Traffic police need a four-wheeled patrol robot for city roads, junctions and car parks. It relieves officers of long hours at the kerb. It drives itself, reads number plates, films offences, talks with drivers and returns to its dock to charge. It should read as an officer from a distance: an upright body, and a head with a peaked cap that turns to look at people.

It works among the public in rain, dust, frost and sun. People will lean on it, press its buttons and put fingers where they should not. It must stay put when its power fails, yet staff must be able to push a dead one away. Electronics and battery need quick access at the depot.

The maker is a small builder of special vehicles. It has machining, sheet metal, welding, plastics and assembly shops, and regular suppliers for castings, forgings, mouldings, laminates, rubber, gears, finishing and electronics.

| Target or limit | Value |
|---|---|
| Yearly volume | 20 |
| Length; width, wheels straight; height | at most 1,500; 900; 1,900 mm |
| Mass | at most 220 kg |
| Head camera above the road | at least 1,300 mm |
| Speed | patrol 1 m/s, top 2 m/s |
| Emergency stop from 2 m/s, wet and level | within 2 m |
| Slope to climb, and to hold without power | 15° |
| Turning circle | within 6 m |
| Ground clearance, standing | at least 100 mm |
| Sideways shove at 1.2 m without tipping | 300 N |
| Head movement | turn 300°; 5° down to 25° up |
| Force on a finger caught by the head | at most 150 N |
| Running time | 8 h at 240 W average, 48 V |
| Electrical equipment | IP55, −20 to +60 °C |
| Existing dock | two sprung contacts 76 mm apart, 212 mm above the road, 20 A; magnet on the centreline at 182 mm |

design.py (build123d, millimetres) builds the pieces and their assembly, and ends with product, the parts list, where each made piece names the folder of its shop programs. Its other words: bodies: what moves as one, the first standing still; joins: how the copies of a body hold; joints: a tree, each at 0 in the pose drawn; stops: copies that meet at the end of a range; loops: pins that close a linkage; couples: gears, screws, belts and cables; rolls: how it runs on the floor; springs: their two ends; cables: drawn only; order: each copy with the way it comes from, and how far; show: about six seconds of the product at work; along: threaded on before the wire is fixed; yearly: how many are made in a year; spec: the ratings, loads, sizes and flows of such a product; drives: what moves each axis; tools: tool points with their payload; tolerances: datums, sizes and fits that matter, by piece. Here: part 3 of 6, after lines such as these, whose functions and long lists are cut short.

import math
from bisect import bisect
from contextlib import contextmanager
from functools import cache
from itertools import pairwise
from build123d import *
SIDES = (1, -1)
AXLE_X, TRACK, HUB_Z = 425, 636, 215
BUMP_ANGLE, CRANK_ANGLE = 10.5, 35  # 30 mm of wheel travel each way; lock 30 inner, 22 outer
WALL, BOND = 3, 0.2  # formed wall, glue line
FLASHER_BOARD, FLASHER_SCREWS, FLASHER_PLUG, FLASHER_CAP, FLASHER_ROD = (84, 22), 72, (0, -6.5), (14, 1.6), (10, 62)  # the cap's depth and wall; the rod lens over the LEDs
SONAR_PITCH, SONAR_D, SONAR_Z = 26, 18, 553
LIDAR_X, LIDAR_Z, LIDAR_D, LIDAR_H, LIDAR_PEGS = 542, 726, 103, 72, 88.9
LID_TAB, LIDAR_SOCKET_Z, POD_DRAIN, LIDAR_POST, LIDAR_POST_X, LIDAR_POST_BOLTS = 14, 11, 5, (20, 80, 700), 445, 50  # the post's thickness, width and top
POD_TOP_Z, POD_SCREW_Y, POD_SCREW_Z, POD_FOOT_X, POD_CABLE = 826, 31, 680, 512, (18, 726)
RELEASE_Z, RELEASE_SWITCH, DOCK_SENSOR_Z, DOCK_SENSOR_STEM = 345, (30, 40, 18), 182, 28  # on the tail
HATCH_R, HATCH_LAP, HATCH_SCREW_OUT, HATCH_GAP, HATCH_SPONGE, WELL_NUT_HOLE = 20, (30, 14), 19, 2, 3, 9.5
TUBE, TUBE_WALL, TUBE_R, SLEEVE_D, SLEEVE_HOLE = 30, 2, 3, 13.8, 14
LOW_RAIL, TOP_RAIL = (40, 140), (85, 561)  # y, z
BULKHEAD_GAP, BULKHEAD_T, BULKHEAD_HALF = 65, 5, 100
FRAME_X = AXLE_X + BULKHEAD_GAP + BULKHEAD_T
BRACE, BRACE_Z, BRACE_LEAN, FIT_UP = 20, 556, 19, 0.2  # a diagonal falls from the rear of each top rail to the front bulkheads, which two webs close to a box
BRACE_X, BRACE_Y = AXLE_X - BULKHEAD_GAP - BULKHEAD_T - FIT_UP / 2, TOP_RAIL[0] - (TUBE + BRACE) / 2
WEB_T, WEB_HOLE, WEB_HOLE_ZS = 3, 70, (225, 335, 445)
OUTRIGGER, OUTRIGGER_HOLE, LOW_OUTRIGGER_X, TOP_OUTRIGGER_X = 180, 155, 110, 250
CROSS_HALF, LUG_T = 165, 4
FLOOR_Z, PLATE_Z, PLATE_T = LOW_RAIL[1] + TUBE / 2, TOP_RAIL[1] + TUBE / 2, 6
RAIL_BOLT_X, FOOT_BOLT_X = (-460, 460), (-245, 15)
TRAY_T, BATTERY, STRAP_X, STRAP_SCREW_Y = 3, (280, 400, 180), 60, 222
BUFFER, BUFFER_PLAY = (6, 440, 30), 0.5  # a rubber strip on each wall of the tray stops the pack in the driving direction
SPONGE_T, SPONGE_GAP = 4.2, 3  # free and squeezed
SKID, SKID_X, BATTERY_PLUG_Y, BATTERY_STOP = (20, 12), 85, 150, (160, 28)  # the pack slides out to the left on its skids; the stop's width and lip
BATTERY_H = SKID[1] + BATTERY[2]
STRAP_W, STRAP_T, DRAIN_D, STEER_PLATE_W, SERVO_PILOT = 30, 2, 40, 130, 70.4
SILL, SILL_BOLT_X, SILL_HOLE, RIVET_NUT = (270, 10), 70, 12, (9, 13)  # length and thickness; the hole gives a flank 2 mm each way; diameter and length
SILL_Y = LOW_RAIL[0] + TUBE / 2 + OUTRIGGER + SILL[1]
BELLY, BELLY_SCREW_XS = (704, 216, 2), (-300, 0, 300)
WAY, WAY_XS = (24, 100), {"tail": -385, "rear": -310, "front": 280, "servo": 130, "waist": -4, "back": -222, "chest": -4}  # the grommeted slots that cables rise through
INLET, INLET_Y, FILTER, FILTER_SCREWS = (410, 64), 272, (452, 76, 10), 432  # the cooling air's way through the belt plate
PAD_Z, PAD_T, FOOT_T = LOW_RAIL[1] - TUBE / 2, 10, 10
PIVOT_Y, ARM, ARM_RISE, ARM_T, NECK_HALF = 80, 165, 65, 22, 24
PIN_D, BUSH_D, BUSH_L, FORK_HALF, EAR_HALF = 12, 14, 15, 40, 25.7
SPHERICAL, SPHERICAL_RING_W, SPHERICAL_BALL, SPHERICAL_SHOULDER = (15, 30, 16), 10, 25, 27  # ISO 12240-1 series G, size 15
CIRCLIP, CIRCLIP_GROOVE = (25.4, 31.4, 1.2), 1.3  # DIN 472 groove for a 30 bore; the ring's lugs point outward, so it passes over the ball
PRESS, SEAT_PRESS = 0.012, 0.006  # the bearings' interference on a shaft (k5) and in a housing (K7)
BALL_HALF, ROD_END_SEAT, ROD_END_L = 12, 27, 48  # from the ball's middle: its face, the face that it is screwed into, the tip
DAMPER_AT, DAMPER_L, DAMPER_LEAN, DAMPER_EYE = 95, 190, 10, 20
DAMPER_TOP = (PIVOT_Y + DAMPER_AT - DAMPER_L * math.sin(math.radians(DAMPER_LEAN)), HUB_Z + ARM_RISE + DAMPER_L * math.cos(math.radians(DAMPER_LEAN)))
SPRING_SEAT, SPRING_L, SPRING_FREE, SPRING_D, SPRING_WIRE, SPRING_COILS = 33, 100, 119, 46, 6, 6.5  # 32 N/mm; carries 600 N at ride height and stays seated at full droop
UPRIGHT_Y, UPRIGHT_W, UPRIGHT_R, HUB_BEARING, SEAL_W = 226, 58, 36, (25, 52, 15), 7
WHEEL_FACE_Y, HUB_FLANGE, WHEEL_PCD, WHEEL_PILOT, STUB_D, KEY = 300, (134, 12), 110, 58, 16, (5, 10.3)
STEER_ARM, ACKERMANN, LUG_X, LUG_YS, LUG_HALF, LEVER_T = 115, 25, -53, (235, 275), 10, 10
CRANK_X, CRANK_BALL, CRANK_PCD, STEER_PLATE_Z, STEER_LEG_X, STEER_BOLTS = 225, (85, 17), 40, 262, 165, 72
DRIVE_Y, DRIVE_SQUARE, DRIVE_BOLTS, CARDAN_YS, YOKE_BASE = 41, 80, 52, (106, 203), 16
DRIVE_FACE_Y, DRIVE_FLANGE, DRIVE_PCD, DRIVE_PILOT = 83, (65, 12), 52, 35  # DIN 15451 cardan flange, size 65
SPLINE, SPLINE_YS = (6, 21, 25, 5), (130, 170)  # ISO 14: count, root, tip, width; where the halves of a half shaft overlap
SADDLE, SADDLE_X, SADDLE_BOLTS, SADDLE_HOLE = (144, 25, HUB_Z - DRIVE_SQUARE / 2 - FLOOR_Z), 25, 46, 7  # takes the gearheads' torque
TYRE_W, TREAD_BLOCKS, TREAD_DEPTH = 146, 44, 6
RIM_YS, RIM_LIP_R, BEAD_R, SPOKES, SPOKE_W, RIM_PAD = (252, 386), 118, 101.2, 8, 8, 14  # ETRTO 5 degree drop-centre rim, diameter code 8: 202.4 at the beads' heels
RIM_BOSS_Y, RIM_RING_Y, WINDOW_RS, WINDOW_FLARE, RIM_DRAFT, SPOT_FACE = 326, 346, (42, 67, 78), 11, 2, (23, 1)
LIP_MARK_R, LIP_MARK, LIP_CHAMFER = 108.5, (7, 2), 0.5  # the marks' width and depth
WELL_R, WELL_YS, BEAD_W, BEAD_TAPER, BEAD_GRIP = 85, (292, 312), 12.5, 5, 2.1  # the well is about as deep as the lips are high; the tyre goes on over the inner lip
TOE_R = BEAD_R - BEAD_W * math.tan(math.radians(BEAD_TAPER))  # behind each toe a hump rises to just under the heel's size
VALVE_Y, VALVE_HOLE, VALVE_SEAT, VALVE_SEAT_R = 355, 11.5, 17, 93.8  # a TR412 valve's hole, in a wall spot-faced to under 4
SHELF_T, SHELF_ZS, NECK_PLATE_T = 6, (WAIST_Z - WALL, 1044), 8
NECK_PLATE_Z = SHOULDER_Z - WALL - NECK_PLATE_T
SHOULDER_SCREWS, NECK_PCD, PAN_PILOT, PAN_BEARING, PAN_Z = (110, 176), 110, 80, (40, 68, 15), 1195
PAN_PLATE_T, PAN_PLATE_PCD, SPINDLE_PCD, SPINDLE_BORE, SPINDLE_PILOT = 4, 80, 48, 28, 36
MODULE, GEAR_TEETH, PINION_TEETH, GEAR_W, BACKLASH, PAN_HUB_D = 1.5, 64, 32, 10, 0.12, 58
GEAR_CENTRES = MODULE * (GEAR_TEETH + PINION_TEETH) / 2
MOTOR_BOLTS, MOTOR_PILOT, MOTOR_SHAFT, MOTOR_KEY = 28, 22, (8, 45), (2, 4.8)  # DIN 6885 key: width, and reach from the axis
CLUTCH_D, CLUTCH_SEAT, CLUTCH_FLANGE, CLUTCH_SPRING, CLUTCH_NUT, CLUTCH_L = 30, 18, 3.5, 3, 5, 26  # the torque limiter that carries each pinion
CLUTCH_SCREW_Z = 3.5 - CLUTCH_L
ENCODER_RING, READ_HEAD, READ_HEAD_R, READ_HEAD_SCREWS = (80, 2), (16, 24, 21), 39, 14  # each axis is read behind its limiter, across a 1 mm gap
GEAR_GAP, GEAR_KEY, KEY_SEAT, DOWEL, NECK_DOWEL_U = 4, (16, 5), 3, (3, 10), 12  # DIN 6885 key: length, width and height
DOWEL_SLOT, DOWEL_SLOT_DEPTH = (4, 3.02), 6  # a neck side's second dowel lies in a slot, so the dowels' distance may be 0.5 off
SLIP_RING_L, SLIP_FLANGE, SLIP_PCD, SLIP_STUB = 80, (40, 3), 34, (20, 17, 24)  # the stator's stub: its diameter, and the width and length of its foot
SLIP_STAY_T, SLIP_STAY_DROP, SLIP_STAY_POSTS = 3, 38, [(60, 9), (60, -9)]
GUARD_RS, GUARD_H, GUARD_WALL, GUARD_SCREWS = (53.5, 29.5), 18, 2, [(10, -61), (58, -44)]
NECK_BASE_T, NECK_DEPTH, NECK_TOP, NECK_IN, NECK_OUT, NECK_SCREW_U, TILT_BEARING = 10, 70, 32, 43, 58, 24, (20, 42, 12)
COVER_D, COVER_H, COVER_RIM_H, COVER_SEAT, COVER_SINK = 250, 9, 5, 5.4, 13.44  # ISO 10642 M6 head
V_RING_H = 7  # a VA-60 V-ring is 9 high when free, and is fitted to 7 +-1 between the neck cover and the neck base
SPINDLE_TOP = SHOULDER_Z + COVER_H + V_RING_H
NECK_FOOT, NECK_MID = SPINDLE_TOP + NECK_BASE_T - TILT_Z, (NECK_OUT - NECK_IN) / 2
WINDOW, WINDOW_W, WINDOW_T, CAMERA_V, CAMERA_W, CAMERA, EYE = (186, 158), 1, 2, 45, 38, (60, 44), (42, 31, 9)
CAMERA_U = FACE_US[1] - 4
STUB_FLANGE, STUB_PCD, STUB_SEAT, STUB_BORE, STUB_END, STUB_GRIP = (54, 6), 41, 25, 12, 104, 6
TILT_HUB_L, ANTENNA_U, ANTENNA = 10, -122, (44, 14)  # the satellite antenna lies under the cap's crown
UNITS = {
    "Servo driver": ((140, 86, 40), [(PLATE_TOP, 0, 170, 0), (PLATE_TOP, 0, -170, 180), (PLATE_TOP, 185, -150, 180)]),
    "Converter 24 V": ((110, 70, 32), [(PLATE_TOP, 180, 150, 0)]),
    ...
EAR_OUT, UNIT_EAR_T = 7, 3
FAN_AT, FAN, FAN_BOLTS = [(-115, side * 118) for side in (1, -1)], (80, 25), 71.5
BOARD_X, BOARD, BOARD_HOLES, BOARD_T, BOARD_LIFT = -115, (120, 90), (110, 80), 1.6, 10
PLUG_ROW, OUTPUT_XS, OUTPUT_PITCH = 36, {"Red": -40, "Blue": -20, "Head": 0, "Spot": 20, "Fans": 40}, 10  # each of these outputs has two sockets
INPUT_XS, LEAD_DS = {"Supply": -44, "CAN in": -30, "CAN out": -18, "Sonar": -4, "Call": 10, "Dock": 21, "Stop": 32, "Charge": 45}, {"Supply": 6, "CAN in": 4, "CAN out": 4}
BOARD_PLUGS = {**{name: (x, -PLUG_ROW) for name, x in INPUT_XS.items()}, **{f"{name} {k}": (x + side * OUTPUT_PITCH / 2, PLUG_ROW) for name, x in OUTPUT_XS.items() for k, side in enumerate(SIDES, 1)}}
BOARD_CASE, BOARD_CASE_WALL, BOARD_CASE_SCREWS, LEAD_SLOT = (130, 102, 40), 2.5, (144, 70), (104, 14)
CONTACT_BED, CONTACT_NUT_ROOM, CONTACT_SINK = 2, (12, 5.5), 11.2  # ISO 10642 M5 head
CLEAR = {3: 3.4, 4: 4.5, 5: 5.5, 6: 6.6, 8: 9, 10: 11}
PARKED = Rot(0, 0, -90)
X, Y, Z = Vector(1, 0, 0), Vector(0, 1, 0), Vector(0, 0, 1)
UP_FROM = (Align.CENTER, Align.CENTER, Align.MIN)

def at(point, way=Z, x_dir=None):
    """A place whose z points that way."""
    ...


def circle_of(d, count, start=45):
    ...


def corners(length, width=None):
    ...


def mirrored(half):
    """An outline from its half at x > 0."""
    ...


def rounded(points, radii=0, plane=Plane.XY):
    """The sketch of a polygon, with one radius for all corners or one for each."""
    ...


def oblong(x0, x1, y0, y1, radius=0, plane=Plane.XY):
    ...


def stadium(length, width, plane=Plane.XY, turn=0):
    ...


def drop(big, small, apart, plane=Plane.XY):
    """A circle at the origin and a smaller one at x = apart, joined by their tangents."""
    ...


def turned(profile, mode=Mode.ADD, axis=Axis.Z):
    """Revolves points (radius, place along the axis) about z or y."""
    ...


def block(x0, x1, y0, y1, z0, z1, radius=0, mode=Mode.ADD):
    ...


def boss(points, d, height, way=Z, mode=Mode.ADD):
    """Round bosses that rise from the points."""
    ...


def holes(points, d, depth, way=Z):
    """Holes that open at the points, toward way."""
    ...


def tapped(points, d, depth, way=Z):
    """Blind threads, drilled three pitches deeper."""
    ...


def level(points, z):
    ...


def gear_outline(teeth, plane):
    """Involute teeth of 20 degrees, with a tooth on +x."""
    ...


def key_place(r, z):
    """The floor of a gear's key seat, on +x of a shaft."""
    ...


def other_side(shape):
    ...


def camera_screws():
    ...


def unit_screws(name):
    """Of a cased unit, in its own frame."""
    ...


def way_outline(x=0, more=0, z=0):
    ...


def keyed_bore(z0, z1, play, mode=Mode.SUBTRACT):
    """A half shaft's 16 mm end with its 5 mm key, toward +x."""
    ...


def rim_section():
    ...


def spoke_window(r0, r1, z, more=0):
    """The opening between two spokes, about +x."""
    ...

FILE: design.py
def rim_windows():
    """Cast with draft: pockets from the front down to the bolts' pad, and openings from the back."""
    (inner, middle, outer), pad = WINDOW_RS, WHEEL_FACE_Y + RIM_PAD
    depth = 45
    draft, flare = (depth * math.tan(math.radians(angle)) for angle in (RIM_DRAFT, WINDOW_FLARE))
    front = loft([spoke_window(inner, outer, pad), spoke_window(inner - draft, outer + flare, pad + depth, draft)], ruled=True, mode=Mode.PRIVATE)
    back = extrude(spoke_window(middle, outer, pad), 20, -Z, taper=-RIM_DRAFT, mode=Mode.PRIVATE)
    return [Rot(0, 0, 360 * k / SPOKES) * half for k in range(SPOKES) for half in (front, back)]


def lip_marks():
    """The lip's eight dimples, and the ends of the eight grooves between them, as bearings."""
    step = 360 / SPOKES
    return [(k + 0.5) * step for k in range(SPOKES)], [(k * step - 15, k * step + 15) for k in range(SPOKES)]


@cache
def make_rim():
    pad, (width, depth) = WHEEL_FACE_Y + RIM_PAD, LIP_MARK
    dimples, grooves = lip_marks()
    with BuildPart() as rim:
        revolve(rim_section(), Axis.Z)
        chamfer([edge for end in (0, -1) for edge in rim.faces().sort_by(Axis.Z)[end].edges()], LIP_CHAMFER)
        add(rim_windows(), mode=Mode.SUBTRACT)
        holes(level(circle_of(WHEEL_PCD, 4), pad), CLEAR[10], RIM_PAD)
        holes(level(circle_of(WHEEL_PCD, 4), pad), *SPOT_FACE)
        holes([(RIM_LIP_R, 0, VALVE_Y)], VALVE_HOLE, 32, X)
        holes([(RIM_LIP_R, 0, VALVE_Y)], VALVE_SEAT, RIM_LIP_R - VALVE_SEAT_R, X)
        holes([(*circle_of(2 * LIP_MARK_R, 1, a)[0], RIM_YS[1]) for a in dimples], width, depth)
        with BuildSketch(Plane.XY.offset(RIM_YS[1])):
            for start, end in grooves:
                SlotArc(Edge.make_circle(LIP_MARK_R, start_angle=start, end_angle=end), width)
        extrude(amount=-depth, mode=Mode.SUBTRACT)
    return rim.part


@cache
def make_hub_cap():
    r = WHEEL_PILOT / 2 + 0.045
    with BuildPart() as cap:
        turned([(0, 3), (25, 3), (25, -8), (r - 0.6, -8), (r, -7), (r, 0), (33, 0), (33, 2), (28, 5), (14, 5), (12, 6), (0, 6)])
    return cap.part


@cache
def make_tyre():
    middle, half, (inner, outer) = TRACK / 2, TYRE_W / 2, RIM_YS
    bead, toe = BEAD_R - BEAD_GRIP, TOE_R - BEAD_GRIP
    outside = [(bead, inner + 7.3), (RIM_LIP_R, inner + 5), (RIM_LIP_R + 3, inner + 2), (165, middle - half - 4), (HUB_Z - 12, middle - half + 6), (HUB_Z, middle - 18), (HUB_Z, middle + 18), (HUB_Z - 12, middle + half - 6), (165, middle + half + 4), (RIM_LIP_R + 3, outer - 3), (RIM_LIP_R, outer - 6), (bead, outer - 8.3)]
    inside = [(toe, outer - 20), (165, middle + half - 9), (HUB_Z - 22, middle + half - 18), (HUB_Z - 22, middle - half + 18), (165, middle - half + 9), (toe, inner + 19)]
    ribs, step = (-62, -31, 0, 31, 62), 360 / TREAD_BLOCKS
    with BuildPart() as tyre:
        revolve(rounded(outside + inside, [0, 0, 0, 50, 36, 120, 120, 36, 50, 0, 0, 0, 0, 30, 22, 22, 30, 0], Plane.XZ), Axis.Z)
        for z in (-46.5, -15.5, 15.5, 46.5):
            floor = HUB_Z - TREAD_DEPTH - abs(z) / 6
            turned([(floor, middle + z - 2), (HUB_Z + 1, middle + z - 2.6), (HUB_Z + 1, middle + z + 2.6), (floor, middle + z + 2)], Mode.SUBTRACT)
        grooves = []
        for row, z in enumerate(ribs):
            shoulder = abs(z) > 50
            cut = Pos(HUB_Z - TREAD_DEPTH - 1 - abs(z) / 10 - 13 * shoulder, 0, middle + z - math.copysign(2, z) * shoulder) * Rot(0, math.copysign(40, -z) * shoulder, 0) * Rot(0 if shoulder else 28 * (-1) ** row, 0, 0) * Pos(0, -2.6, -17) * Solid.make_box(20, 5.2, 34)
            grooves += [Rot(0, 0, (k + row % 2 / 2) * step) * cut for k in range(TREAD_BLOCKS)]
        add(grooves, mode=Mode.SUBTRACT)
    return tyre.part


@cache
def make_tyre_valve():
    """Points to -z from its seat; the rim's wall lies between its foot and its rib."""
    r = VALVE_HOLE / 2 + 0.2
    with BuildPart() as valve:
        turned([(1.5, 4), (6.5, 4), (7.5, 3), (7.5, 0), (r, 0), (r, -4), (6.5, -4.4), (6.5, -5.5), (4.5, -18), (3.8, -18), (3.8, -24), (4.5, -24), (4.5, -32), (0, -32), (0, -29), (1.5, -29)])
    return valve.part


# ======== Pan and tilt
@cache
def make_pan_housing():
    _, outer, width = PAN_BEARING
    r, low, seat = (outer - SEAT_PRESS) / 2, PAN_Z, NECK_PLATE_Z
    top, pilot = seat + NECK_PLATE_T - 1, PAN_PILOT / 2
    with BuildPart() as housing:
        turned([(r + 0.5, low), (46, low), (46, seat - 10), (63, seat - 10), (63, seat), (pilot, seat), (pilot, top - 1), (pilot - 1, top), (r + 0.5, top), (r, top - 0.5), (r, top - width), (r - 3, top - width), (r - 3, low + width), (r, low + width), (r, low + 0.5)])
        holes(level(circle_of(NECK_PCD, 6, 0), seat), 6, 10)
        tapped(level(circle_of(PAN_PLATE_PCD, 4), low), 4, 9, -Z)
        holes(level(circle_of(PAN_PLATE_PCD, 2, 90), low), DOWEL[0], 8, -Z)
    return housing.part


PAN_GEAR_Z = PAN_Z - PAN_PLATE_T - GEAR_GAP  # top of the teeth
SPINDLE_Z, SPINDLE_SEAT = PAN_GEAR_Z - GEAR_W - 12, NECK_PLATE_Z + NECK_PLATE_T - 1
STUB_SHOULDER, SLIP_STAY_Z = NECK_OUT + GEAR_GAP + GEAR_W + TILT_HUB_L, PAN_Z - PAN_PLATE_T - SLIP_STAY_DROP - SLIP_STAY_T
PAN_KEY, TILT_KEY = key_place(PAN_BEARING[0] / 2, PAN_GEAR_Z - GEAR_W), key_place(STUB_SEAT / 2, STUB_SHOULDER - TILT_HUB_L)


@cache
def make_pan_spindle():
    r, bore, pilot = (PAN_BEARING[0] + PRESS) / 2, SPINDLE_BORE / 2, SPINDLE_PILOT / 2 - 0.03
    with BuildPart() as spindle:
        turned([(bore, SPINDLE_Z), (r - 1, SPINDLE_Z), (r, SPINDLE_Z + 1), (r, SPINDLE_SEAT), (23.5, SPINDLE_SEAT), (23.5, SPINDLE_SEAT + 2), (30, SPINDLE_SEAT + 2), (30, SPINDLE_TOP), (pilot, SPINDLE_TOP), (pilot, SPINDLE_TOP + 3), (pilot - 1, SPINDLE_TOP + 4), (bore, SPINDLE_TOP + 4)])
        tapped(level(circle_of(SPINDLE_PCD, 4), SPINDLE_TOP), 5, 11)
        holes([(SPINDLE_PCD / 2, 0, SPINDLE_TOP)], DOWEL[0], 8)
        tapped(level(circle_of(SLIP_PCD, 3, 60), SPINDLE_Z), 3, 6.5, -Z)
        extrude(stadium(*GEAR_KEY, Plane(PAN_KEY)), 2 * KEY_SEAT, mode=Mode.SUBTRACT)
    return spindle.part


def gear_keyway(bore):
    """Its width, and its reach from the axis."""
    return GEAR_KEY[1] + 0.02, bore / 2 + GEAR_KEY[1] - KEY_SEAT + 0.3


def gear_bore(gear, bore):
    holes([(0, 0, 20)], bore, 60)
    chamfer(gear.edges().filter_by(GeomType.CIRCLE).filter_by(lambda e: abs(e.radius - bore / 2) < 0.01 and e.is_closed), 0.5)


def spur_gear(bore, hub_d, hub_l, screw, collar=None):
    """Teeth from z = 0 down, the hub under them with a set screw toward +y, and a keyway toward +x."""
    width, reach = gear_keyway(bore)
    with BuildPart() as gear:
        extrude(gear_outline(GEAR_TEETH, Plane.XY), GEAR_W, dir=-Z)
        boss([(0, 0, -GEAR_W)], hub_d, hub_l, -Z)
        if collar:
            boss([(0, 0, 0)], *collar)
        gear_bore(gear, bore)
        holes([(0, hub_d / 2, -GEAR_W - hub_l / 2)], screw, hub_d / 2, Y)
        block(0, reach, -width / 2, width / 2, -40, 20, mode=Mode.SUBTRACT)
    return gear.part


@cache
def make_pan_gear():
    return spur_gear(PAN_BEARING[0] + 0.06, PAN_HUB_D, 12, 5, (48.5, PAN_Z - PAN_GEAR_Z))

@cache
def make_tilt_gear():
    return spur_gear(STUB_SEAT + 0.04, 43, TILT_HUB_L, 5)


@cache
def make_pinion():
    """It lies between the linings of a torque limiter."""
    with BuildPart() as gear:
        extrude(gear_outline(PINION_TEETH, Plane.XY), GEAR_W, dir=-Z)
        gear_bore(gear, CLUTCH_SEAT)
    return gear.part


def read_head_screws(r=0):
    return [(r, side * READ_HEAD_SCREWS / 2) for side in SIDES]


@cache
def make_pan_motor_plate():
    t = PAN_PLATE_T
    with BuildPart() as plate:
        extrude([drop(47, 29, -GEAR_CENTRES), drop(46, 18, SLIP_STAY_POSTS[0][0] - 4)], t)
        holes([(0, 0, t)], 62, t)
        holes([(-GEAR_CENTRES, 0, t)], MOTOR_PILOT, t)
        holes(level(circle_of(PAN_PLATE_PCD, 2, 90), t), DOWEL[0], t)
        holes(level(SLIP_STAY_POSTS, t), 4, t)
        holes(level(circle_of(PAN_PLATE_PCD, 4) + [(x - GEAR_CENTRES, y) for x, y in corners(MOTOR_BOLTS)], t), CLEAR[4], t)
    return plate.part


@cache
def make_slip_ring_stay():
    """Its fork keeps the slip ring's stator from turning, and lets it float."""
    t, jaw = SLIP_STAY_T, SLIP_STUB[1] / 2 + 0.1
    with BuildPart() as stay:
        block(-12, SLIP_STAY_POSTS[0][0] + 8, -17, 17, 0, t, 4)
        block(-20, SLIP_STUB[2] / 2 + 3, -jaw, jaw, 0, t, 2, Mode.SUBTRACT)
        holes(level(SLIP_STAY_POSTS + read_head_screws(READ_HEAD_R), t), CLEAR[4], t)
    return stay.part


def neck_screws():
    return corners(2 * NECK_SCREW_U, NECK_IN + NECK_OUT)


def neck_dowels():
    return corners(2 * NECK_DOWEL_U, NECK_IN + NECK_OUT)


@cache
def make_neck_base():
    t = NECK_BASE_T
    with BuildPart() as base:
        block(-NECK_DEPTH / 2, NECK_DEPTH / 2, -NECK_OUT, NECK_OUT, 0, t, 3)
        r = SPINDLE_PILOT / 2
        turned([(0, 0), (r + 0.5, 0), (r, 0.5), (r, t), (0, t)], Mode.SUBTRACT)
        holes(level(circle_of(SPINDLE_PCD, 4) + neck_screws(), t), CLEAR[5], t)
        holes(level([(SPINDLE_PCD / 2, 0), *neck_dowels()], t), DOWEL[0], t)
    return base.part


def neck_dowel_slot():
    """In a neck side's foot, in line with its dowel hole."""
    return stadium(*DOWEL_SLOT, Plane((NECK_DOWEL_U, NECK_FOOT, NECK_MID), X, -Y))


def neck_side(back, radii):
    """Drawn flat about the tilt axis; the bearing goes in from the top face. back: its outline toward +x, from the foot up."""
    t, foot, (_, outer, width) = NECK_OUT - NECK_IN, NECK_FOOT, TILT_BEARING
    r, half = (outer - SEAT_PRESS) / 2, NECK_DEPTH / 2
    extrude(rounded([(-half, NECK_TOP), (-half, foot), (half, foot), *back], [NECK_TOP, 0, 0, *radii]), t)
    turned([(0, 0), (outer / 2 - 3, 0), (outer / 2 - 3, t - width), (r, t - width), (r, t - 0.5), (r + 0.5, t), (0, t)], Mode.SUBTRACT)
    tapped([(way * NECK_SCREW_U, foot, t / 2) for way in SIDES], 5, 11, -Y)
    holes([(-NECK_DOWEL_U, foot, t / 2)], DOWEL[0], 7, -Y)
    extrude(neck_dowel_slot(), DOWEL_SLOT_DEPTH, dir=Y, mode=Mode.SUBTRACT)


@cache
def make_neck_side():
    with BuildPart() as side:
        neck_side([(NECK_DEPTH / 2, NECK_TOP)], [NECK_TOP])
        holes([(across, -r, 0) for r, across in read_head_screws(READ_HEAD_R)], CLEAR[4], NECK_OUT - NECK_IN, -Z)
    return side.part


@cache
def make_neck_motor_side():
    """Carries the tilt motor behind the axis, which leaves the neck's four screws free from above."""
    t, reach = NECK_OUT - NECK_IN, GEAR_CENTRES + 30
    with BuildPart() as side:
        neck_side([(NECK_DEPTH / 2, -75), (reach, -30), (reach, NECK_TOP)], [20, 30, 30])
        holes([(GEAR_CENTRES, 0, t)], MOTOR_PILOT, t)
        holes([(GEAR_CENTRES + x, y, t) for x, y in corners(MOTOR_BOLTS)], CLEAR[4], t)
        holes(level(GUARD_SCREWS, t), 4, t)
    return side.part


@cache
def make_gear_guard():
    """Covers the teeth of the tilt gears; it goes on over the stub's flange."""
    (big, small), wall = GUARD_RS, GUARD_WALL
    with BuildPart() as guard:
        extrude(drop(big, small, GEAR_CENTRES), GUARD_H)
        for x, y in GUARD_SCREWS:
            block(x - 7, x + 7, y - 6, y + 20, 0, UNIT_EAR_T, 5)
        extrude(drop(big - wall, small - wall, GEAR_CENTRES), GUARD_H - wall, mode=Mode.SUBTRACT)
        holes([(0, 0, GUARD_H)], STUB_FLANGE[0] + 2, wall)
        holes([(GEAR_CENTRES, 0, GUARD_H)], CLUTCH_D + 3, wall)
        holes(level(GUARD_SCREWS, UNIT_EAR_T), CLEAR[4], UNIT_EAR_T)
    return guard.part


@cache
def make_tilt_stub():
    """z is the distance from the head's middle; the ear lamp's lead passes the bore."""
    r, seat, (flange_d, flange_t) = (TILT_BEARING[0] + PRESS) / 2, STUB_SEAT / 2, STUB_FLANGE
    start, back = NECK_OUT - TILT_BEARING[2], STUB_END - flange_t
    with BuildPart() as stub:
        turned([(STUB_BORE / 2, start), (r - 0.7, start), (r, start + 0.7), (r, NECK_OUT), (seat - 0.5, NECK_OUT), (seat, NECK_OUT + 0.5), (seat, STUB_SHOULDER), (seat + 2.5, STUB_SHOULDER), (seat + 2.5, back),
                (flange_d / 2, back), (flange_d / 2, STUB_END - 1), (flange_d / 2 - 1, STUB_END), (STUB_BORE / 2, STUB_END)])
        holes(level(circle_of(STUB_PCD, 4), STUB_END), 4, flange_t)
        extrude(stadium(*GEAR_KEY, Plane(TILT_KEY)), 2 * KEY_SEAT, mode=Mode.SUBTRACT)
    return stub.part


# ======== Boards
def flasher_board_holes():
    return [(side * FLASHER_SCREWS / 2, 0) for side in SIDES]


def flasher_board():
    length, width = FLASHER_BOARD
    with BuildPart() as board:
        block(-length / 2, length / 2, -width / 2, width / 2, 0, BOARD_T, 3)
        holes(level(flasher_board_holes(), BOARD_T), 3.2, BOARD_T)
    return board.part


@cache
def make_red_flasher_board():
    return flasher_board()


@cache
def make_blue_flasher_board():
    return flasher_board()


@cache
def make_controller_board():
    length, width = BOARD
    with BuildPart() as board:
        block(-length / 2, length / 2, -width / 2, width / 2, 0, BOARD_T, 3)
        holes(level(corners(*BOARD_HOLES), BOARD_T), 3.2, BOARD_T)
    return board.part


def lead_slot(y, more=0, z=0):
    length, width = LEAD_SLOT[0] / 2 + more, LEAD_SLOT[1] / 2 + more
    return oblong(-length, length, y - width, y + width, 4 + more, Plane.XY.offset(z))


@cache
def make_board_case():
    """A hood over the controller board, bedded in sealant; the plugs pass its slots before the seals go in."""
    (length, width, height), wall = BOARD_CASE, BOARD_CASE_WALL
    with BuildPart() as case:
        block(-length / 2, length / 2, -width / 2, width / 2, 0, height, 5)
        block(-length / 2 - 2 * EAR_OUT, length / 2 + 2 * EAR_OUT, 8 - width / 2, width / 2 - 8, 0, UNIT_EAR_T, 4)
        block(wall - length / 2, length / 2 - wall, wall - width / 2, width / 2 - wall, 0, height - wall, 5 - wall, Mode.SUBTRACT)
        extrude([lead_slot(side * PLUG_ROW) for side in SIDES], height, mode=Mode.SUBTRACT)
        holes(level(corners(*BOARD_CASE_SCREWS), UNIT_EAR_T), CLEAR[4], UNIT_EAR_T)
    return case.part


# ======== Bought units, to their outside sizes
@cache
def make_bearing_ring(sizes, outer):
    """The row of balls is drawn as a rib of the inner ring"""
    bore, outside, width = sizes
    seat, play = (outside if outer else bore) / 2, 0.02 * outer
    land, (z0, z1) = bore / 2 + 0.16 * (outside - bore) + (0.2 if outer else -0.02), (width / 3 - play, 2 * width / 3 + play)
    track = bore / 2 + 0.3 * (outside - bore) + play
    with BuildPart() as part:
        turned([(seat, 0), (land, 0), (land, z0), (track, z0), (track, z1), (land, z1), (land, width), (seat, width)])
        chamfer(part.edges().filter_by(GeomType.CIRCLE).filter_by(lambda e: abs(e.radius - seat) < 0.01), 0.6)
    return part.part


@cache
def make_ring(bore, outside, height):
    with BuildPart() as part:
        turned([(bore / 2, 0), (outside / 2, 0), (outside / 2, height), (bore / 2, height)])
    return part.part


@cache
def make_v_ring():
    """Its lip runs on z = 0, in silicone grease."""
    with BuildPart() as seal:
        turned([(29, V_RING_H), (35, V_RING_H), (35, 3.5), (31.5, 3), (36, 0.6), (35.4, -0.3), (31, 1.5), (29, 1.5)])
    return seal.part


@cache
def make_bush(bore, outside):
    with BuildPart() as bush:
        turned([(bore / 2 + 0.03, -BUSH_L), (outside / 2 + 0.04, -BUSH_L), (outside / 2 + 0.04, 0), (outside / 2 + 3, 0), (outside / 2 + 3, 1), (bore / 2 + 0.03, 1)])
    return bush.part


@cache
def make_spherical_ring():
    with BuildPart() as part:
        Cylinder(SPHERICAL[1] / 2, SPHERICAL_RING_W)
        chamfer(part.edges().filter_by(GeomType.CIRCLE), 0.3)
        Sphere(SPHERICAL_BALL / 2 + 0.06, mode=Mode.SUBTRACT)
    return part.part


@cache
def make_spherical_ball():
    with BuildPart() as ball:
        Sphere(SPHERICAL_BALL / 2)
        Cylinder(SPHERICAL_BALL, SPHERICAL[2], mode=Mode.INTERSECT)
        Hole(SPHERICAL[0] / 2)
    return ball.part


@cache
def make_circlip():
    with BuildPart() as clip:
        add(make_ring(*CIRCLIP))
        block(0, CIRCLIP[1], -4, 4, 0, CIRCLIP[2], mode=Mode.SUBTRACT)
    return clip.part


@cache
def make_gear_key():
    with BuildPart() as key:
        extrude(stadium(*GEAR_KEY), GEAR_KEY[1])
    return key.part


@cache
def make_rod_end():
    """The shank points to -y."""
    with BuildPart() as end:
        Cylinder(14, 10.5)
        boss([(0, -11, 0)], 10, ROD_END_L - 11, -Y)
        Sphere(9.56, mode=Mode.SUBTRACT)
    return end.part


@cache
def make_rod_end_ball():
    with BuildPart() as ball:
        Sphere(9.5)
        Cylinder(6.45, 2 * BALL_HALF)
        Cylinder(5.05, 30, mode=Mode.SUBTRACT)
    return ball.part


def damper_stroke(angle):
    """How much longer the damper is when its wishbone has risen by angle."""
    eye = (PIVOT_Y + DAMPER_AT * math.cos(math.radians(angle)), HUB_Z + ARM_RISE + DAMPER_AT * math.sin(math.radians(angle)))
    return math.dist(eye, DAMPER_TOP) - DAMPER_L


PISTON = (112, 122)


@cache
def make_damper_rod():
    with BuildPart() as rod:
        boss([(-DAMPER_EYE / 2, 0, 0)], 22, DAMPER_EYE, X)
        turned([(0, 6), (7, 6), (7, SPRING_SEAT - 4), (24, SPRING_SEAT - 4), (24, SPRING_SEAT), (16.5, SPRING_SEAT), (16.5, SPRING_SEAT + 3), (6, SPRING_SEAT + 3), (6, PISTON[0]), (11.9, PISTON[0]), (11.9, PISTON[1]), (0, PISTON[1])])
        holes([(DAMPER_EYE / 2, 0, 0)], 8.1, DAMPER_EYE, X)
    return rod.part


@cache
def make_damper_body():
    seat, low, high = SPRING_SEAT + SPRING_L, PISTON[0] - damper_stroke(-BUMP_ANGLE), PISTON[1] - damper_stroke(BUMP_ANGLE)
    with BuildPart() as body:
        boss([(0.2 - TUBE / 2, 0, DAMPER_L)], 22, TUBE - 0.4, X)
        turned([(6.05, 80), (16.5, 80), (16.5, seat), (24, seat), (24, seat + 7), (16.5, seat + 7), (16.5, seat + 16), (18, seat + 16), (18, 171), (8, 176), (8, DAMPER_L - 5), (0, DAMPER_L - 5), (0, high), (12, high), (12, low), (6.05, low)])
        holes([(TUBE / 2, 0, DAMPER_L)], 8.1, TUBE, X)
    return body.part


@cache
def make_coil_spring():
    return make_ring(SPRING_D - 2 * SPRING_WIRE, SPRING_D, SPRING_L)


@cache
def make_drive_unit():
    """Right-angle gearhead, motor, brake and encoder along x; the output flange faces +y."""
    half = DRIVE_SQUARE / 2
    square = lambda x0, x1, r: extrude(oblong(-half, half, -half, half, r, Plane.YZ.offset(x0)), x1 - x0)
    with BuildPart() as unit:
        square(-BULKHEAD_GAP, 45, 5)
        boss([(45, 0, 0)], 76, 65, X)
        square(110, 215, 12)
        boss([(215, 0, 0)], 74, 45, X)
        block(180, 208, -12, 12, half, half + 14, 3)  # plug
        block(232, 246, -8, 8, 30, half + 8, 2)  # the brake's release lever and cable stop
        holes([(0, half, 0)], 36.2, 46, Y)
        holes([(0, DRIVE_FACE_Y - DRIVE_Y, 0)], DRIVE_FLANGE[0] + 0.4, DRIVE_FLANGE[1] + 0.2, Y)
        holes([(-BULKHEAD_GAP, y, z) for y, z in corners(DRIVE_BOLTS)], 8, 16, -X)
        holes([(SADDLE_X, side * SADDLE_BOLTS / 2, -half) for side in SIDES], 6, 12, -Z)
    return unit.part


@cache
def make_right_drive_unit():
    return other_side(make_drive_unit())


@cache
def make_drive_output():
    (d, t), start, face = DRIVE_FLANGE, DRIVE_Y + DRIVE_SQUARE / 2 - 45.8, DRIVE_FACE_Y
    with BuildPart() as flange:
        turned([(0, start), (18, start), (18, face - t), (d / 2, face - t), (d / 2, face), (0, face)])
        holes([(0, 0, face)], DRIVE_PILOT, 2.5)
        holes(level(circle_of(DRIVE_PCD, 4), face), 6, t)
    return flange.part


def yoke(centre, way, along):
    """A universal joint's fork round z = centre; its base lies that way, its ears on the axis along."""
    boss([(0, 0, centre + way * YOKE_BASE)], 40, 5, Z * way)
    for side in SIDES:
        plane = Plane(along * (side * 13) + Z * centre, x_dir=Z * way, z_dir=along * side)
        extrude(oblong(-9, 18, -8.5, 8.5, [8, 0, 0, 8], plane), 5)
    holes([along * 20 + Z * centre], 10.1, 40, along)


@cache
def make_inner_yoke():
    with BuildPart() as part:
        yoke(CARDAN_YS[0], -1, X)
        boss([(0, 0, DRIVE_FACE_Y)], DRIVE_FLANGE[0], t := CARDAN_YS[0] - YOKE_BASE - DRIVE_FACE_Y)
        boss([(0, 0, DRIVE_FACE_Y)], DRIVE_PILOT - 0.04, 2, -Z)
        holes(level(circle_of(DRIVE_PCD, 4), DRIVE_FACE_Y), 6.1, t, -Z)
    return part.part


@cache
def make_outer_yoke():
    with BuildPart() as part:
        yoke(CARDAN_YS[1], 1, X)
        boss([(0, 0, CARDAN_YS[1] + 20)], 32, UPRIGHT_Y - CARDAN_YS[1] - 20)
        keyed_bore(UPRIGHT_Y + 2, WHEEL_FACE_Y, 0, Mode.ADD)
        boss([(0, 0, UPRIGHT_Y)], STUB_D, 100)
    return part.part


def splines(z0, z1, play, mode):
    count, root, tip, width = SPLINE
    with BuildSketch(Plane.XY.offset(z0), mode=Mode.PRIVATE) as profile:
        with PolarLocations(tip / 2, count):
            Rectangle(tip / 2, width + play)
        Circle((tip + play) / 2, mode=Mode.INTERSECT)
        Circle((root + play) / 2)
    extrude(profile.sketch, z1 - z0, mode=mode)


@cache
def make_half_shaft():
    """The splined sleeve, in which the suspension's 2 mm of plunge slides in grease."""
    start, end = SPLINE_YS
    with BuildPart() as part:
        yoke(CARDAN_YS[0], 1, Y)
        boss([(0, 0, start - 4)], 34, end - start + 4)
        splines(start - 2, end, 0, Mode.SUBTRACT)
    return part.part


@cache
def make_splined_shaft():
    start, end = SPLINE_YS
    with BuildPart() as part:
        yoke(CARDAN_YS[1], -1, Y)
        boss([(0, 0, end + 2)], SPLINE[2], CARDAN_YS[1] - 20 - end - 2)
        splines(start, end + 2, -0.06, Mode.ADD)
    return part.part


@cache
def make_spline_boot():
    end, lip = SPLINE_YS[1], SPLINE[2] / 2 - 0.5
    with BuildPart() as boot:
        turned([(16.5, end - 10), (19, end - 10), (19, end + 2), (lip + 2, end + 8), (lip, end + 8), (lip, end + 6), (16.5, end + 1)])
    return boot.part


@cache
def make_cardan_cross():
    with BuildPart() as cross:
        for way in (X, Y):
            boss([way * -18], 10, 36, way)
            boss([way * -12.9], 13, 25.8, way)
        Box(16, 16, 14)
    return cross.part


@cache
def make_steering_servo():
    """Stands on z = 0 with its output below."""
    with BuildPart() as servo:
        block(-45, 45, -45, 45, 0, 10, 8)
        boss([(0, 0, -22)], 70, 22)
        boss([(0, 0, 10)], 80, 60)
        block(-30, 30, -30, 30, 70, 175, 8)
        block(-44, -30, -11, 11, 135, 160, 3)  # plug
        holes(level(corners(STEER_BOLTS), 10), CLEAR[8], 10)
        holes([(0, 0, -22)], 40.2, 20, -Z)
    return servo.part


@cache
def make_steering_output():
    top = STEER_PLATE_Z + BULKHEAD_T - HUB_Z - LUG_HALF - LEVER_T
    with BuildPart() as flange:
        turned([(0, -4), (10, -4), (10, 0), (30, 0), (30, top - 22.2), (20, top - 22.2), (20, top - 2.2), (0, top - 2.2)])
        holes(level(circle_of(CRANK_PCD, 4), 0), 6, 9, -Z)
    return flange.part


@cache
def make_head_motor():
    """Worm box on z = 0 with its shaft below; the 42 mm stepper and its encoder lie along +x."""
    with BuildPart() as motor:
        block(-21, 21, -21, 33, 0, 44, 4)
        extrude(oblong(-9, 33, 1, 43, 6, Plane.YZ.offset(21)), 46)
        boss([(0, 0, 0)], MOTOR_PILOT - 0.03, 2, -Z)
        holes([(0, 0, -2)], 12.1, 22, -Z)
        holes(level(corners(MOTOR_BOLTS), 0), 4, 9, -Z)
    return motor.part


@cache
def make_head_motor_shaft():
    d, length = MOTOR_SHAFT
    with BuildPart() as shaft:
        boss([(0, 0, 0)], 12, 19.9)
        boss([(0, 0, 0)], d, length, -Z)
        block(0, MOTOR_KEY[1], -MOTOR_KEY[0] / 2, MOTOR_KEY[0] / 2, 7 - length, -8)
        block(-d, d, d / 2 - 0.5, d, -length, -26, mode=Mode.SUBTRACT)  # flat for the set screw, which only keeps the limiter from sliding
    return shaft.part


@cache
def make_limiter_hub():
    """Its lined flange ends at z = 0; the pinion's seat, the nut's thread and the set screw's collar lie below."""
    r, (width, reach), end = CLUTCH_SEAT / 2 - 0.02, MOTOR_KEY, -GEAR_W - CLUTCH_SPRING - CLUTCH_NUT - 1
    with BuildPart() as hub:
        turned([(0, CLUTCH_FLANGE), (CLUTCH_D / 2, CLUTCH_FLANGE), (CLUTCH_D / 2, 0), (r, 0), (r, end), (r - 1, end - 0.5), (r - 1, -CLUTCH_L), (0, -CLUTCH_L)])
        gear_bore(hub, MOTOR_SHAFT[0] + 0.03)
        block(0, reach + 0.2, -width / 2 - 0.01, width / 2 + 0.01, -CLUTCH_L, CLUTCH_FLANGE, mode=Mode.SUBTRACT)
        holes([(0, r, CLUTCH_SCREW_Z)], 4, r, Y)
    return hub.part


@cache
def make_limiter_springs():
    """Lining, thrust washer and disc springs as one pack at its fitted height"""
    return make_ring(CLUTCH_SEAT + 0.1, CLUTCH_D, CLUTCH_SPRING)


@cache
def make_read_head():
    with BuildPart() as head:
        Box(*READ_HEAD, align=UP_FROM)
        fillet(head.edges().filter_by(Axis.Z), 2)
        holes(level(read_head_screws(), 0), 4, 9, -Z)
    return head.part


@cache
def make_slip_ring():
    """Stands on z = 0 in the spindle's bore and turns with it; its flange lies below."""
    (d, t), r = SLIP_FLANGE, SPINDLE_BORE / 2 - 0.05
    with BuildPart() as case:
        turned([(0, -t), (d / 2, -t), (d / 2, 0), (r, 0), (r, SLIP_RING_L - 1), (r - 1, SLIP_RING_L), (0, SLIP_RING_L)])
        holes([(0, 0, -t)], SLIP_STUB[0] + 0.1, 60, -Z)
        holes([(0, 0, 1.95)], SLIP_STUB[0] + 4.1, 5.1, -Z)  # its bearing
        holes(level(circle_of(SLIP_PCD, 3, 60), 0), CLEAR[3], t)
    return case.part


@cache
def make_slip_ring_stator():
    (d, width, length), low = SLIP_STUB, SLIP_STAY_Z - 2 - SPINDLE_Z
    with BuildPart() as stator:
        block(-length / 2, length / 2, -width / 2, width / 2, low, low + 7, 1)
        boss([(0, 0, low + 7)], d, 52.9 - SLIP_FLANGE[1] - low)
        boss([(0, 0, 2)], d + 4, 5)
    return stator.part


@cache
def make_battery():
    length, width, _ = BATTERY
    with BuildPart() as pack:
        block(-length / 2, length / 2, -width / 2, width / 2, SKID[1], BATTERY_H)
        fillet(pack.edges(), 6)
        for side in SIDES:
            block(side * SKID_X - SKID[0] / 2, side * SKID_X + SKID[0] / 2, 8 - width / 2, width / 2 - 8, 0, SKID[1], 4)
        block(-22, 22, BATTERY_PLUG_Y - 18, BATTERY_PLUG_Y + 18, BATTERY_H, BATTERY_H + 20, 4)  # sockets
        block(-8, 8, width / 2, width / 2 + 36, 36, 156, [0, 0, 5, 5])  # handle
        block(-8, 8, width / 2, width / 2 + 26, 46, 146, mode=Mode.SUBTRACT)
    return pack.part


@cache
def make_grommet():
    """For a plate that lies on z = 0."""
    with BuildPart() as grommet:
        extrude(way_outline(0, 0.3), PLATE_T)
        extrude(way_outline(0, 3, PLATE_T), 1.5)
        extrude(way_outline(0, 0.9), -1.5)
        extrude(way_outline(0, -1.5), 2 * PLATE_T, both=True, mode=Mode.SUBTRACT)
    return grommet.part


@cache
def make_lead_grommet():
    """Slit, so that it closes round the lidar's lead behind its plug."""
    r = POD_CABLE[0] / 2
    with BuildPart() as grommet:
        turned([(2.5, 2), (r + 2.5, 2), (r + 2.5, 0), (r + 0.3, 0), (r + 0.3, -WALL), (r + 1, -WALL - 0.3), (r - 1, -WALL - 3), (2.5, -WALL - 3)])
    return grommet.part


@cache
def make_lead_seal(side):
    """Split along its row of holes."""
    y, top = side * PLUG_ROW, BOARD_CASE[2]
    with BuildPart() as seal:
        extrude(lead_slot(y, 0.8, top), -BOARD_CASE_WALL - 2)
        extrude(lead_slot(y, 2.5, top), 2)
        for name, (x, row) in BOARD_PLUGS.items():
            if row == y:
                holes([(x, y, top + 2)], LEAD_DS.get(name, 3), 10)
    return seal.part


@cache
def make_air_filter():
    """A frame with the mat across its middle."""
    length, width, t = FILTER
    with BuildPart() as cassette:
        block(-length / 2, length / 2, -width / 2, width / 2, 0, t, 30)
        for z in (0, t - 2):
            block(-INLET[0] / 2, INLET[0] / 2, -INLET[1] / 2, INLET[1] / 2, z, z + 2, 25, Mode.SUBTRACT)
        holes([(side * FILTER_SCREWS / 2, 0, t) for side in SIDES], CLEAR[4], t)
    return cassette.part


@cache
def make_cable_lug():
    with BuildPart() as lug:
        block(-5, 5, -5, 12, 0, 1, [4.5, 4.5, 2, 2])
        boss([(0, 10, 3)], 5.6, 9, Y)
        holes([(0, 0, 1)], 5.3, 1)
    return lug.part


@cache
def make_antenna():
    size, height = ANTENNA
    with BuildPart() as antenna:
        block(-size / 2, size / 2, -size / 2, size / 2, 0, height, 10)
        fillet(antenna.faces().sort_by(Axis.Z)[-1].edges(), 4)
    return antenna.part


@cache
def make_rivet_nut():
    """Drawn without the bulge that setting raises behind the wall"""
    d, length = RIVET_NUT
    with BuildPart() as nut:
        turned([(3, 0), (d / 2, 0), (d / 2, -length), (3, -length)])
    return nut.part


@cache
def make_well_nut():
    r = WELL_NUT_HOLE / 2 + 0.15
    with BuildPart() as nut:
        turned([(2.6, HATCH_GAP), (6.5, HATCH_GAP), (6.5, 0), (r, 0), (r, -14), (2.5, -14), (2.5, -7), (2.6, -7)])
    return nut.part


@cache
def make_battery_pad():
    with BuildPart() as pad:
        Box(STRAP_W, BATTERY[1] - 20, SPONGE_T, align=UP_FROM)
    return pad.part


@cache
def make_battery_buffer():
    """Its back is x = 0; the ends are skived to lead the pack in."""
    t, length, height = BUFFER
    with BuildPart() as strip:
        extrude(rounded([(x, y) for y, x in mirrored([(length / 2, 0), (length / 2, -2), (length / 2 - 20, -t)])]), height)
    return strip.part


@cache
def make_unit(name):
    """A cased unit with screw ears at its ends, cooling ribs, and its plugs on top."""
    length, width, height = UNITS[name][0]
    with BuildPart() as unit:
        block(-length / 2, length / 2, -width / 2, width / 2, 0, height, 3)
        block(-length / 2 - 2 * EAR_OUT, length / 2 + 2 * EAR_OUT, -width / 2 + 3, width / 2 - 3, 0, UNIT_EAR_T, 3)
        holes(level(unit_screws(name), UNIT_EAR_T), CLEAR[4], UNIT_EAR_T)
        if name == "Loudspeaker":
            holes([(0, -width / 2, height - 38)], length - 10, 5, -Y)
        elif length > 70:
            for k in range(int(width // 10) - 1):
                block(-length / 2 + 6, length / 2 - 30, (y := 10 * k - 5 * (width // 10 - 2)) - 2.5, y + 2.5, height - 5, height, mode=Mode.SUBTRACT)
        block(length / 2 - 22, length / 2 - 6, 6 - width / 2, width / 2 - 6, height, height + 8, 2)
    return unit.part


@cache
def make_fan():
    size, height = FAN
    with BuildPart() as fan:
        block(-size / 2, size / 2, -size / 2, size / 2, 0, height, 4)
        turned([(16, -1), (size / 2 - 2, -1), (size / 2 - 2, height + 1), (16, height + 1)], Mode.SUBTRACT)
        with PolarLocations(size / 4, 7):
            with Locations(Pos(0, 0, height / 2) * Rot(50, 0, 0)):
                Box(size / 2 - 2.5, 20, 1.5)
        holes(level(corners(FAN_BOLTS), height), CLEAR[4], height)
    return fan.part


@cache
def make_lidar():
    with BuildPart() as lidar:
        turned([(0, 0), (LIDAR_D / 2, 0), (LIDAR_D / 2, LIDAR_H - 2), (LIDAR_D / 2 - 2, LIDAR_H), (0, LIDAR_H)])
        holes([(0, 0, 0)], 6.35, 9, -Z)  # 1/4-20 tripod thread
        holes([(0, side * LIDAR_PEGS / 2, 0) for side in SIDES], 4.1, 5.5, -Z)
        holes([(-LIDAR_D / 2, 0, LIDAR_SOCKET_Z)], 12, 8, -X)  # M12 socket
    return lidar.part


@cache
def make_sonar():
    probes = [(side * SONAR_PITCH / 2, 0) for side in SIDES]
    with BuildPart() as sonar:
        extrude(stadium(SONAR_PITCH + 28, 28), 2)
        boss(level(probes, 2), 22, 2)
        holes(level(probes, 4), 14, 1.5)
        boss(level(probes, 0), SONAR_D, 16, -Z)
    return sonar.part


@cache
def make_drop_camera():
    with BuildPart() as camera:
        block(-35, 35, -13, 13, -14, 0.5, 4)
    return camera.part


@cache
def make_lamp(head_d, head_h, stem_d, stem_l):
    """A round lamp or camera with a domed lens, on a stem."""
    r = head_d / 2
    with BuildPart() as lamp:
        turned([(0, -stem_l), (stem_d / 2, -stem_l), (stem_d / 2, 0), (r, 0), (r, head_h), (0.8 * r, head_h), (0.75 * r, head_h - 1), (0.4 * r, head_h + 0.3), (0, head_h + 0.6)])
    return lamp.part


def panel_control(head):
    """A 22 mm control with its contact block behind the panel."""
    turned([(0, -42), (10, -42), (10, -16), (11, -16), (11, 0), (15, 0), (15, 6), *head])


@cache
def make_button():
    with BuildPart() as button:
        panel_control([(9, 6), (9, 12), (26, 12), (26, 16), (18, 20), (0, 21)])
    return button.part


@cache
def make_reset_button():
    with BuildPart() as button:
        panel_control([(11, 6), (11, 8), (0, 8.5)])
    return button.part


@cache
def make_key_switch():
    with BuildPart() as switch:
        panel_control([(11, 12), (0, 12)])
        block(-1.2, 1.2, -4, 4, 2, 12, mode=Mode.SUBTRACT)
    return switch.part


@cache
def make_brake_release():
    with BuildPart() as handle:
        panel_control([(8, 6), (8, 40), (0, 40)])
        block(-36, 36, -7, 7, 28, 39, 6)
        block(-1.2, 1.2, -4, 4, 30, 40, mode=Mode.SUBTRACT)
    return handle.part


@cache
def make_release_switch():
    """Clips round the brake release's barrel, whose rod works it."""
    width, reach, depth = RELEASE_SWITCH
    with BuildPart() as switch:
        block(-width / 2, width / 2, -width / 2, reach, -depth, 0, 3)
        holes([(0, 0, 0)], 20, depth)
    return switch.part


@cache
def make_head_camera():
    """Looks along x from the origin."""
    length, size = CAMERA
    with BuildPart() as camera:
        extrude(oblong(-size / 2, size / 2, -size / 2, size / 2, 3, Plane.YZ.offset(-6)), -length)
        boss([(-6, 0, 0)], 28, 6.5, X)
        holes([(0.5, 0, 0)], 20, 1.5, X)
        boss([(-1, 0, 0)], 11, 1, X)
        holes([(u - CAMERA_U, 0, -size / 2) for u, _ in camera_screws()[:2]], 4, 8, -Z)
    return camera.part


@cache
def make_hex_spacer(d, length):
    """Male below, female above."""
    with BuildPart() as spacer:
        with BuildSketch():
            RegularPolygon({3: 5.5, 4: 7, 5: 8}[d] / 2, 6, major_radius=False)
        extrude(amount=length)
        boss([(0, 0, 0)], d, d, -Z)
        holes([(0, 0, length)], d, min(length - 3, 14))
    return spacer.part


# ======== Screws and nuts
HEADS = {"ISO4762": {3: (5.5, 3), 4: (7, 4), 5: (8.5, 5), 6: (10, 6), 8: (13, 8), 10: (16, 10)}, "ISO7380": {4: (7.6, 2.2), 5: (9.5, 2.75), 6: (10.5, 3.3), 8: (14, 4.4), 6.35: (11, 3.4)},
         "ISO7380-2": {6: (13.6, 3.3)}, "ISO4017": {8: (13, 5.3), 16: (24, 10)}, "DIN6921": {8: (13, 8), 10: (15, 10)}, "ISO10642": {5: (CONTACT_SINK, 3.1), 6: (COVER_SINK, 3.72)}, "TAPPING": {2.9: (5.5, 2.4), 4.2: (8, 3.5)}}
NUTS = {"ISO4032": {5: (8, 4.7, 4.7)}, "ISO7040": {8: (13, 6.8, 9.2), 10: (16, 8.4, 11.4), 16: (24, 14.8, 19.6)}, "ISO4035": {10: (16, 5, 5)}, "panel": {22: (27, 5, 5)}, "limiter": {CLUTCH_SEAT: (24, CLUTCH_NUT, CLUTCH_NUT)}}


def hexagon(across, height, z=0):
    extrude(rounded(circle_of(across / math.cos(math.pi / 6), 6, 0), 0, Plane.XY.offset(z)), height)


@cache
def make_screw(standard, d, length):
    across, height = HEADS[standard][d]
    r, tip = d / 2, 0.8 * d if standard == "TAPPING" else min(0.12 * d, 0.6)
    with BuildPart() as screw:
        turned([(0, -length), (0.1 * d if standard == "TAPPING" else r - tip, -length), (r, tip - length), (r, 0), (0, 0)])
        if standard == "ISO4017":
            hexagon(across, height)
        elif standard == "DIN6921":
            hexagon(across, height)
            turned([(0, 0), (1.1 * d, 0), (1.1 * d, 1.5), (across / 2, 3.5), (0, 3.5)])
        elif standard == "ISO10642":
            turned([(0, 0), (across / 2, 0), (r, -height), (0, -height)])
        elif standard == "ISO7380-2":
            turned([(0, 0), (across / 2, 0), (across / 2, 1.2), (0.38 * across, 1.2), (0.22 * across, height), (0, height)])
        else:
            edge = {"ISO4762": 0.9, "ISO7380": 0.3, "TAPPING": 0.55}[standard]
            turned([(0, 0), (across / 2, 0), (across / 2, edge * height), (across * (0.25 + 0.22 * edge), height), (0, height)])
        if standard not in ("ISO4017", "DIN6921"):
            top = 0 if standard == "ISO10642" else height
            extrude(rounded(circle_of(d * (0.9 if standard == "ISO4762" else 0.65), 6), 0, Plane.XY.offset(top)), -0.55 * height, mode=Mode.SUBTRACT)
    return screw.part


@cache
def make_set_screw(d, length):
    with BuildPart() as screw:
        turned([(0, -length), (0.38 * d, -length), (d / 2, 0.12 * d - length), (d / 2, 0), (0, 0)])
        extrude(rounded(circle_of(0.58 * d, 6)), -0.39 * length, mode=Mode.SUBTRACT)
    return screw.part


@cache
def make_dowel(d, length):
    with BuildPart() as pin:
        Cylinder(d / 2, length, align=UP_FROM)
        chamfer(pin.edges().filter_by(GeomType.CIRCLE), d / 10)
    return pin.part


@cache
def make_shoulder_screw(length):
    with BuildPart() as screw:
        turned([(0, -length - 16), (4.4, -length - 16), (5, -length - 15.4), (5, -length), (PIN_D / 2 - 0.5, -length), (PIN_D / 2 - 0.01, 0.5 - length), (PIN_D / 2 - 0.01, 0), (9, 0), (9, 9), (0, 9)])
        extrude(rounded(circle_of(7, 6), 0, Plane.XY.offset(9)), -5, mode=Mode.SUBTRACT)
    return screw.part


@cache
def make_nut(standard, d):
    across, height, overall = NUTS[standard][d]
    with BuildPart() as nut:
        hexagon(across, height)
        if overall > height:
            turned([(0, height), (0.47 * across, height), (0.4 * across, overall), (0, overall)])
        holes([(0, 0, overall)], d, overall)
    return nut.part

# ======== Build-up: each copy gets its place and body here, in the order of assembly
places, bodies, joins, joints, loops, stops, springs, couples, drives, order = {}, {"chassis": []}, [], [], [], [], [], [], [], []
open_steps = [order]


def parked(vector):
    return [round(v, 6) for v in (PARKED * Pos(*vector)).position]


def copy(name, place=Location(), body="chassis"):
    places.setdefault(name, []).append(place)
    bodies.setdefault(body, []).append(label := f"{name}-{len(places[name])}")
    return label


def put(copies, way=Z, travel=80, **how):
    """One step: the copies come from that way, or along a path of moves."""
    move = {"path": [parked(step) for step in way]} if isinstance(way, list) else {"from": parked(Vector(way).normalized()), "travel": travel}
    open_steps[-1].append({"put": copies if isinstance(copies, list) else [copies], **move, **how})
    return copies


def fit(name, place, way=Z, travel=80, body="chassis", to=(), join=None):
    """Puts one copy, and joins it to others."""
    label = put(copy(name, place, body), way, travel)
    joins.extend([label, other, join] for other in ([to] if isinstance(to, str) else to))
    return label


@contextmanager
def group(name, way=Z, travel=80, **how):
    """What is built aside, and then put in as one."""
    open_steps.append([])
    yield
    steps = open_steps.pop()
    open_steps[-1].append({"group": name, "steps": steps})
    put("@" + name, way, travel, **how)


def axis_of(place):
    return Plane(place).z_dir


def length_of(screw):
    """From a name such as Cap screw M6x16, thread lock."""
    return float(screw.split(",")[0].rpartition("x")[2])


def screws(name, spots, body="chassis"):
    return put([copy(name, spot, body) for spot in spots], axis_of(spots[0]), length_of(name) + 12)


def nuts(name, spots, body="chassis", travel=22):
    return put([copy(name, spot, body) for spot in spots], axis_of(spots[0]), travel)


def nuts_under_rails(bolts):
    for side in SIDES:
        put([copy("Lock nut M8", at((x, y, PLATE_Z - TUBE), -Z)) for x, y in bolts if side * y > 0], [Z * -22, Y * (side * 320)])


def facing(points, way=Z, frame=Location()):
    return [frame * at(p, way) for p in points]


def joint(name, kind, on, moves, point, axis, **more):
    joints.append({"name": name, "type": kind, "on": on, "moves": moves, "at": parked(point), "axis": parked(axis), **more})


def loop(one, other, point, axis, **more):
    loops.append({"between": [one, other], "at": parked(point), "axis": parked(axis), **more})


def bearing(name, place, way, housing, fixed, turning, travel=40):
    outer, inner = put([copy(f"{name} outer ring", place, fixed), copy(f"{name} inner ring", place, turning)], way, travel)
    joins.append([outer, housing, "press"])
    return inner


def weld_sleeve(x, y, z, tube):
    fit("Crush sleeve", Pos(x, y, z), Z, 40, to=tube, join="weld")


def dowels(size, spots, host, body="chassis"):
    """Each is pressed half its length into the face at its spot."""
    for place in spots:
        fit(f"Dowel {size[0]}x{size[1]}", place * Pos(0, 0, -size[1] / 2), axis_of(place), size[1] + 5, body, host, "press")


def panel_mount(name, place, sag=0):
    """sag: how far a curved wall falls away under the nut's rim."""
    fit(name, place * Pos(0, 0, min(sag, 0.05)), axis_of(place))
    nuts("Button nut", [place * at((0, 0, -WALL - sag), -Z)], travel=50)


def rivet_nuts(points, way, host):
    for point in points:
        fit("Rivet nut", at(point, way), way, 25, to=host, join="crimp")  # it is upset behind the sheet; the bulge is left out


def grommets(plate, z, *names):
    for name in names:
        fit("Grommet", Pos(WAY_XS[name], 0, z - PLATE_T), Z, 20, to=plate, join="press")  # it is folded, and springs into its slot


def weld_frame():
    low = [fit("Low rail", Pos(-FRAME_X, side * LOW_RAIL[0], LOW_RAIL[1]), Y * side) for side in SIDES]
    fit("Drive saddle", Pos(SADDLE_X - AXLE_X, 0, FLOOR_Z + SADDLE[2] / 2) * Rot(0, 0, 90), to=low, join="weld")
    plates = {}
    for end in SIDES:
        for name, way in (("Inner bulkhead", -end), ("End bulkhead", end)):
            plates[name, end] = fit(name, at((end * AXLE_X + way * BULKHEAD_GAP, 0, 0), X * way, Y * way), Z, 500, to=low, join="weld")
    top = [fit("Top rail", Pos(-FRAME_X, side * TOP_RAIL[0], TOP_RAIL[1]), Z, to=plates.values(), join="weld") for side in SIDES]
    for side, rail in zip(SIDES, top):
        for x in RAIL_BOLT_X + FOOT_BOLT_X:
            weld_sleeve(x, side * TOP_RAIL[0], TOP_RAIL[1], rail)
        fit("Frame brace", Pos(-BRACE_X, side * BRACE_Y, BRACE_Z) * Rot(0, BRACE_LEAN, 0), Z, 300, to=[rail, *[plates["Inner bulkhead", end] for end in SIDES]], join="weld")
    webs = [fit("Frame web", at((AXLE_X, side * (BRACE_Y - (BRACE - TUBE_WALL) / 2) + WEB_T / 2, 0), -Y, X), Z, 450, to=[rail, plates["Inner bulkhead", 1], plates["End bulkhead", 1]], join="weld") for side, rail in zip(SIDES, low)]
    outriggers = {}
    for end in SIDES:
        cross = fit("Cross tube", Pos(end * AXLE_X, -CROSS_HALF, TOP_RAIL[1] - TUBE) * Rot(0, 0, 90), Y, 400, to=top + webs * (end > 0), join="weld")
        for side in SIDES:
            for way in SIDES:
                fit("Damper lug", at((end * AXLE_X + way * TUBE / 2, side * DAMPER_TOP[0], DAMPER_TOP[1]), X * way, Y * way), Y * side, to=cross, join="weld")
        for side, *rails in zip(SIDES, low, top):
            for rail, x, (y, z) in zip(rails, (LOW_OUTRIGGER_X, TOP_OUTRIGGER_X), (LOW_RAIL, TOP_RAIL)):
                outriggers[end * x, side] = tube = fit("Outrigger", Pos(end * x, side * (y + TUBE / 2), z) * Rot(0, 0, side * 90), Y * side, 200, to=rail, join="weld")
                weld_sleeve(end * x, side * (y + TUBE / 2 + OUTRIGGER_HOLE), z, tube)
    for side in SIDES:
        fit("Sill bar", at((0, side * SILL_Y, LOW_RAIL[1]), Y * -side), Y * side, to=[outriggers[end * LOW_OUTRIGGER_X, side] for end in SIDES], join="weld")
        for end in SIDES:
            fit("Liner tab", at((end * (TOP_OUTRIGGER_X + TUBE / 2), side * SILL_Y, TOP_RAIL[1]), Y * -side, X * end), X * end, 40, to=outriggers[end * TOP_OUTRIGGER_X, side], join="weld")
    fit("Steering bracket", Location(), Y, 320, to=[*low, plates["Inner bulkhead", 1]], join="weld")
    fit("Bumper pad", Pos(0, 0, PAD_Z), X, to=[plates["End bulkhead", 1], *low], join="weld")
    for side, rail in zip(SIDES, low):
        rivet_nuts([(x, side * LOW_RAIL[0], PAD_Z) for x in BELLY_SCREW_XS], -Z, rail)
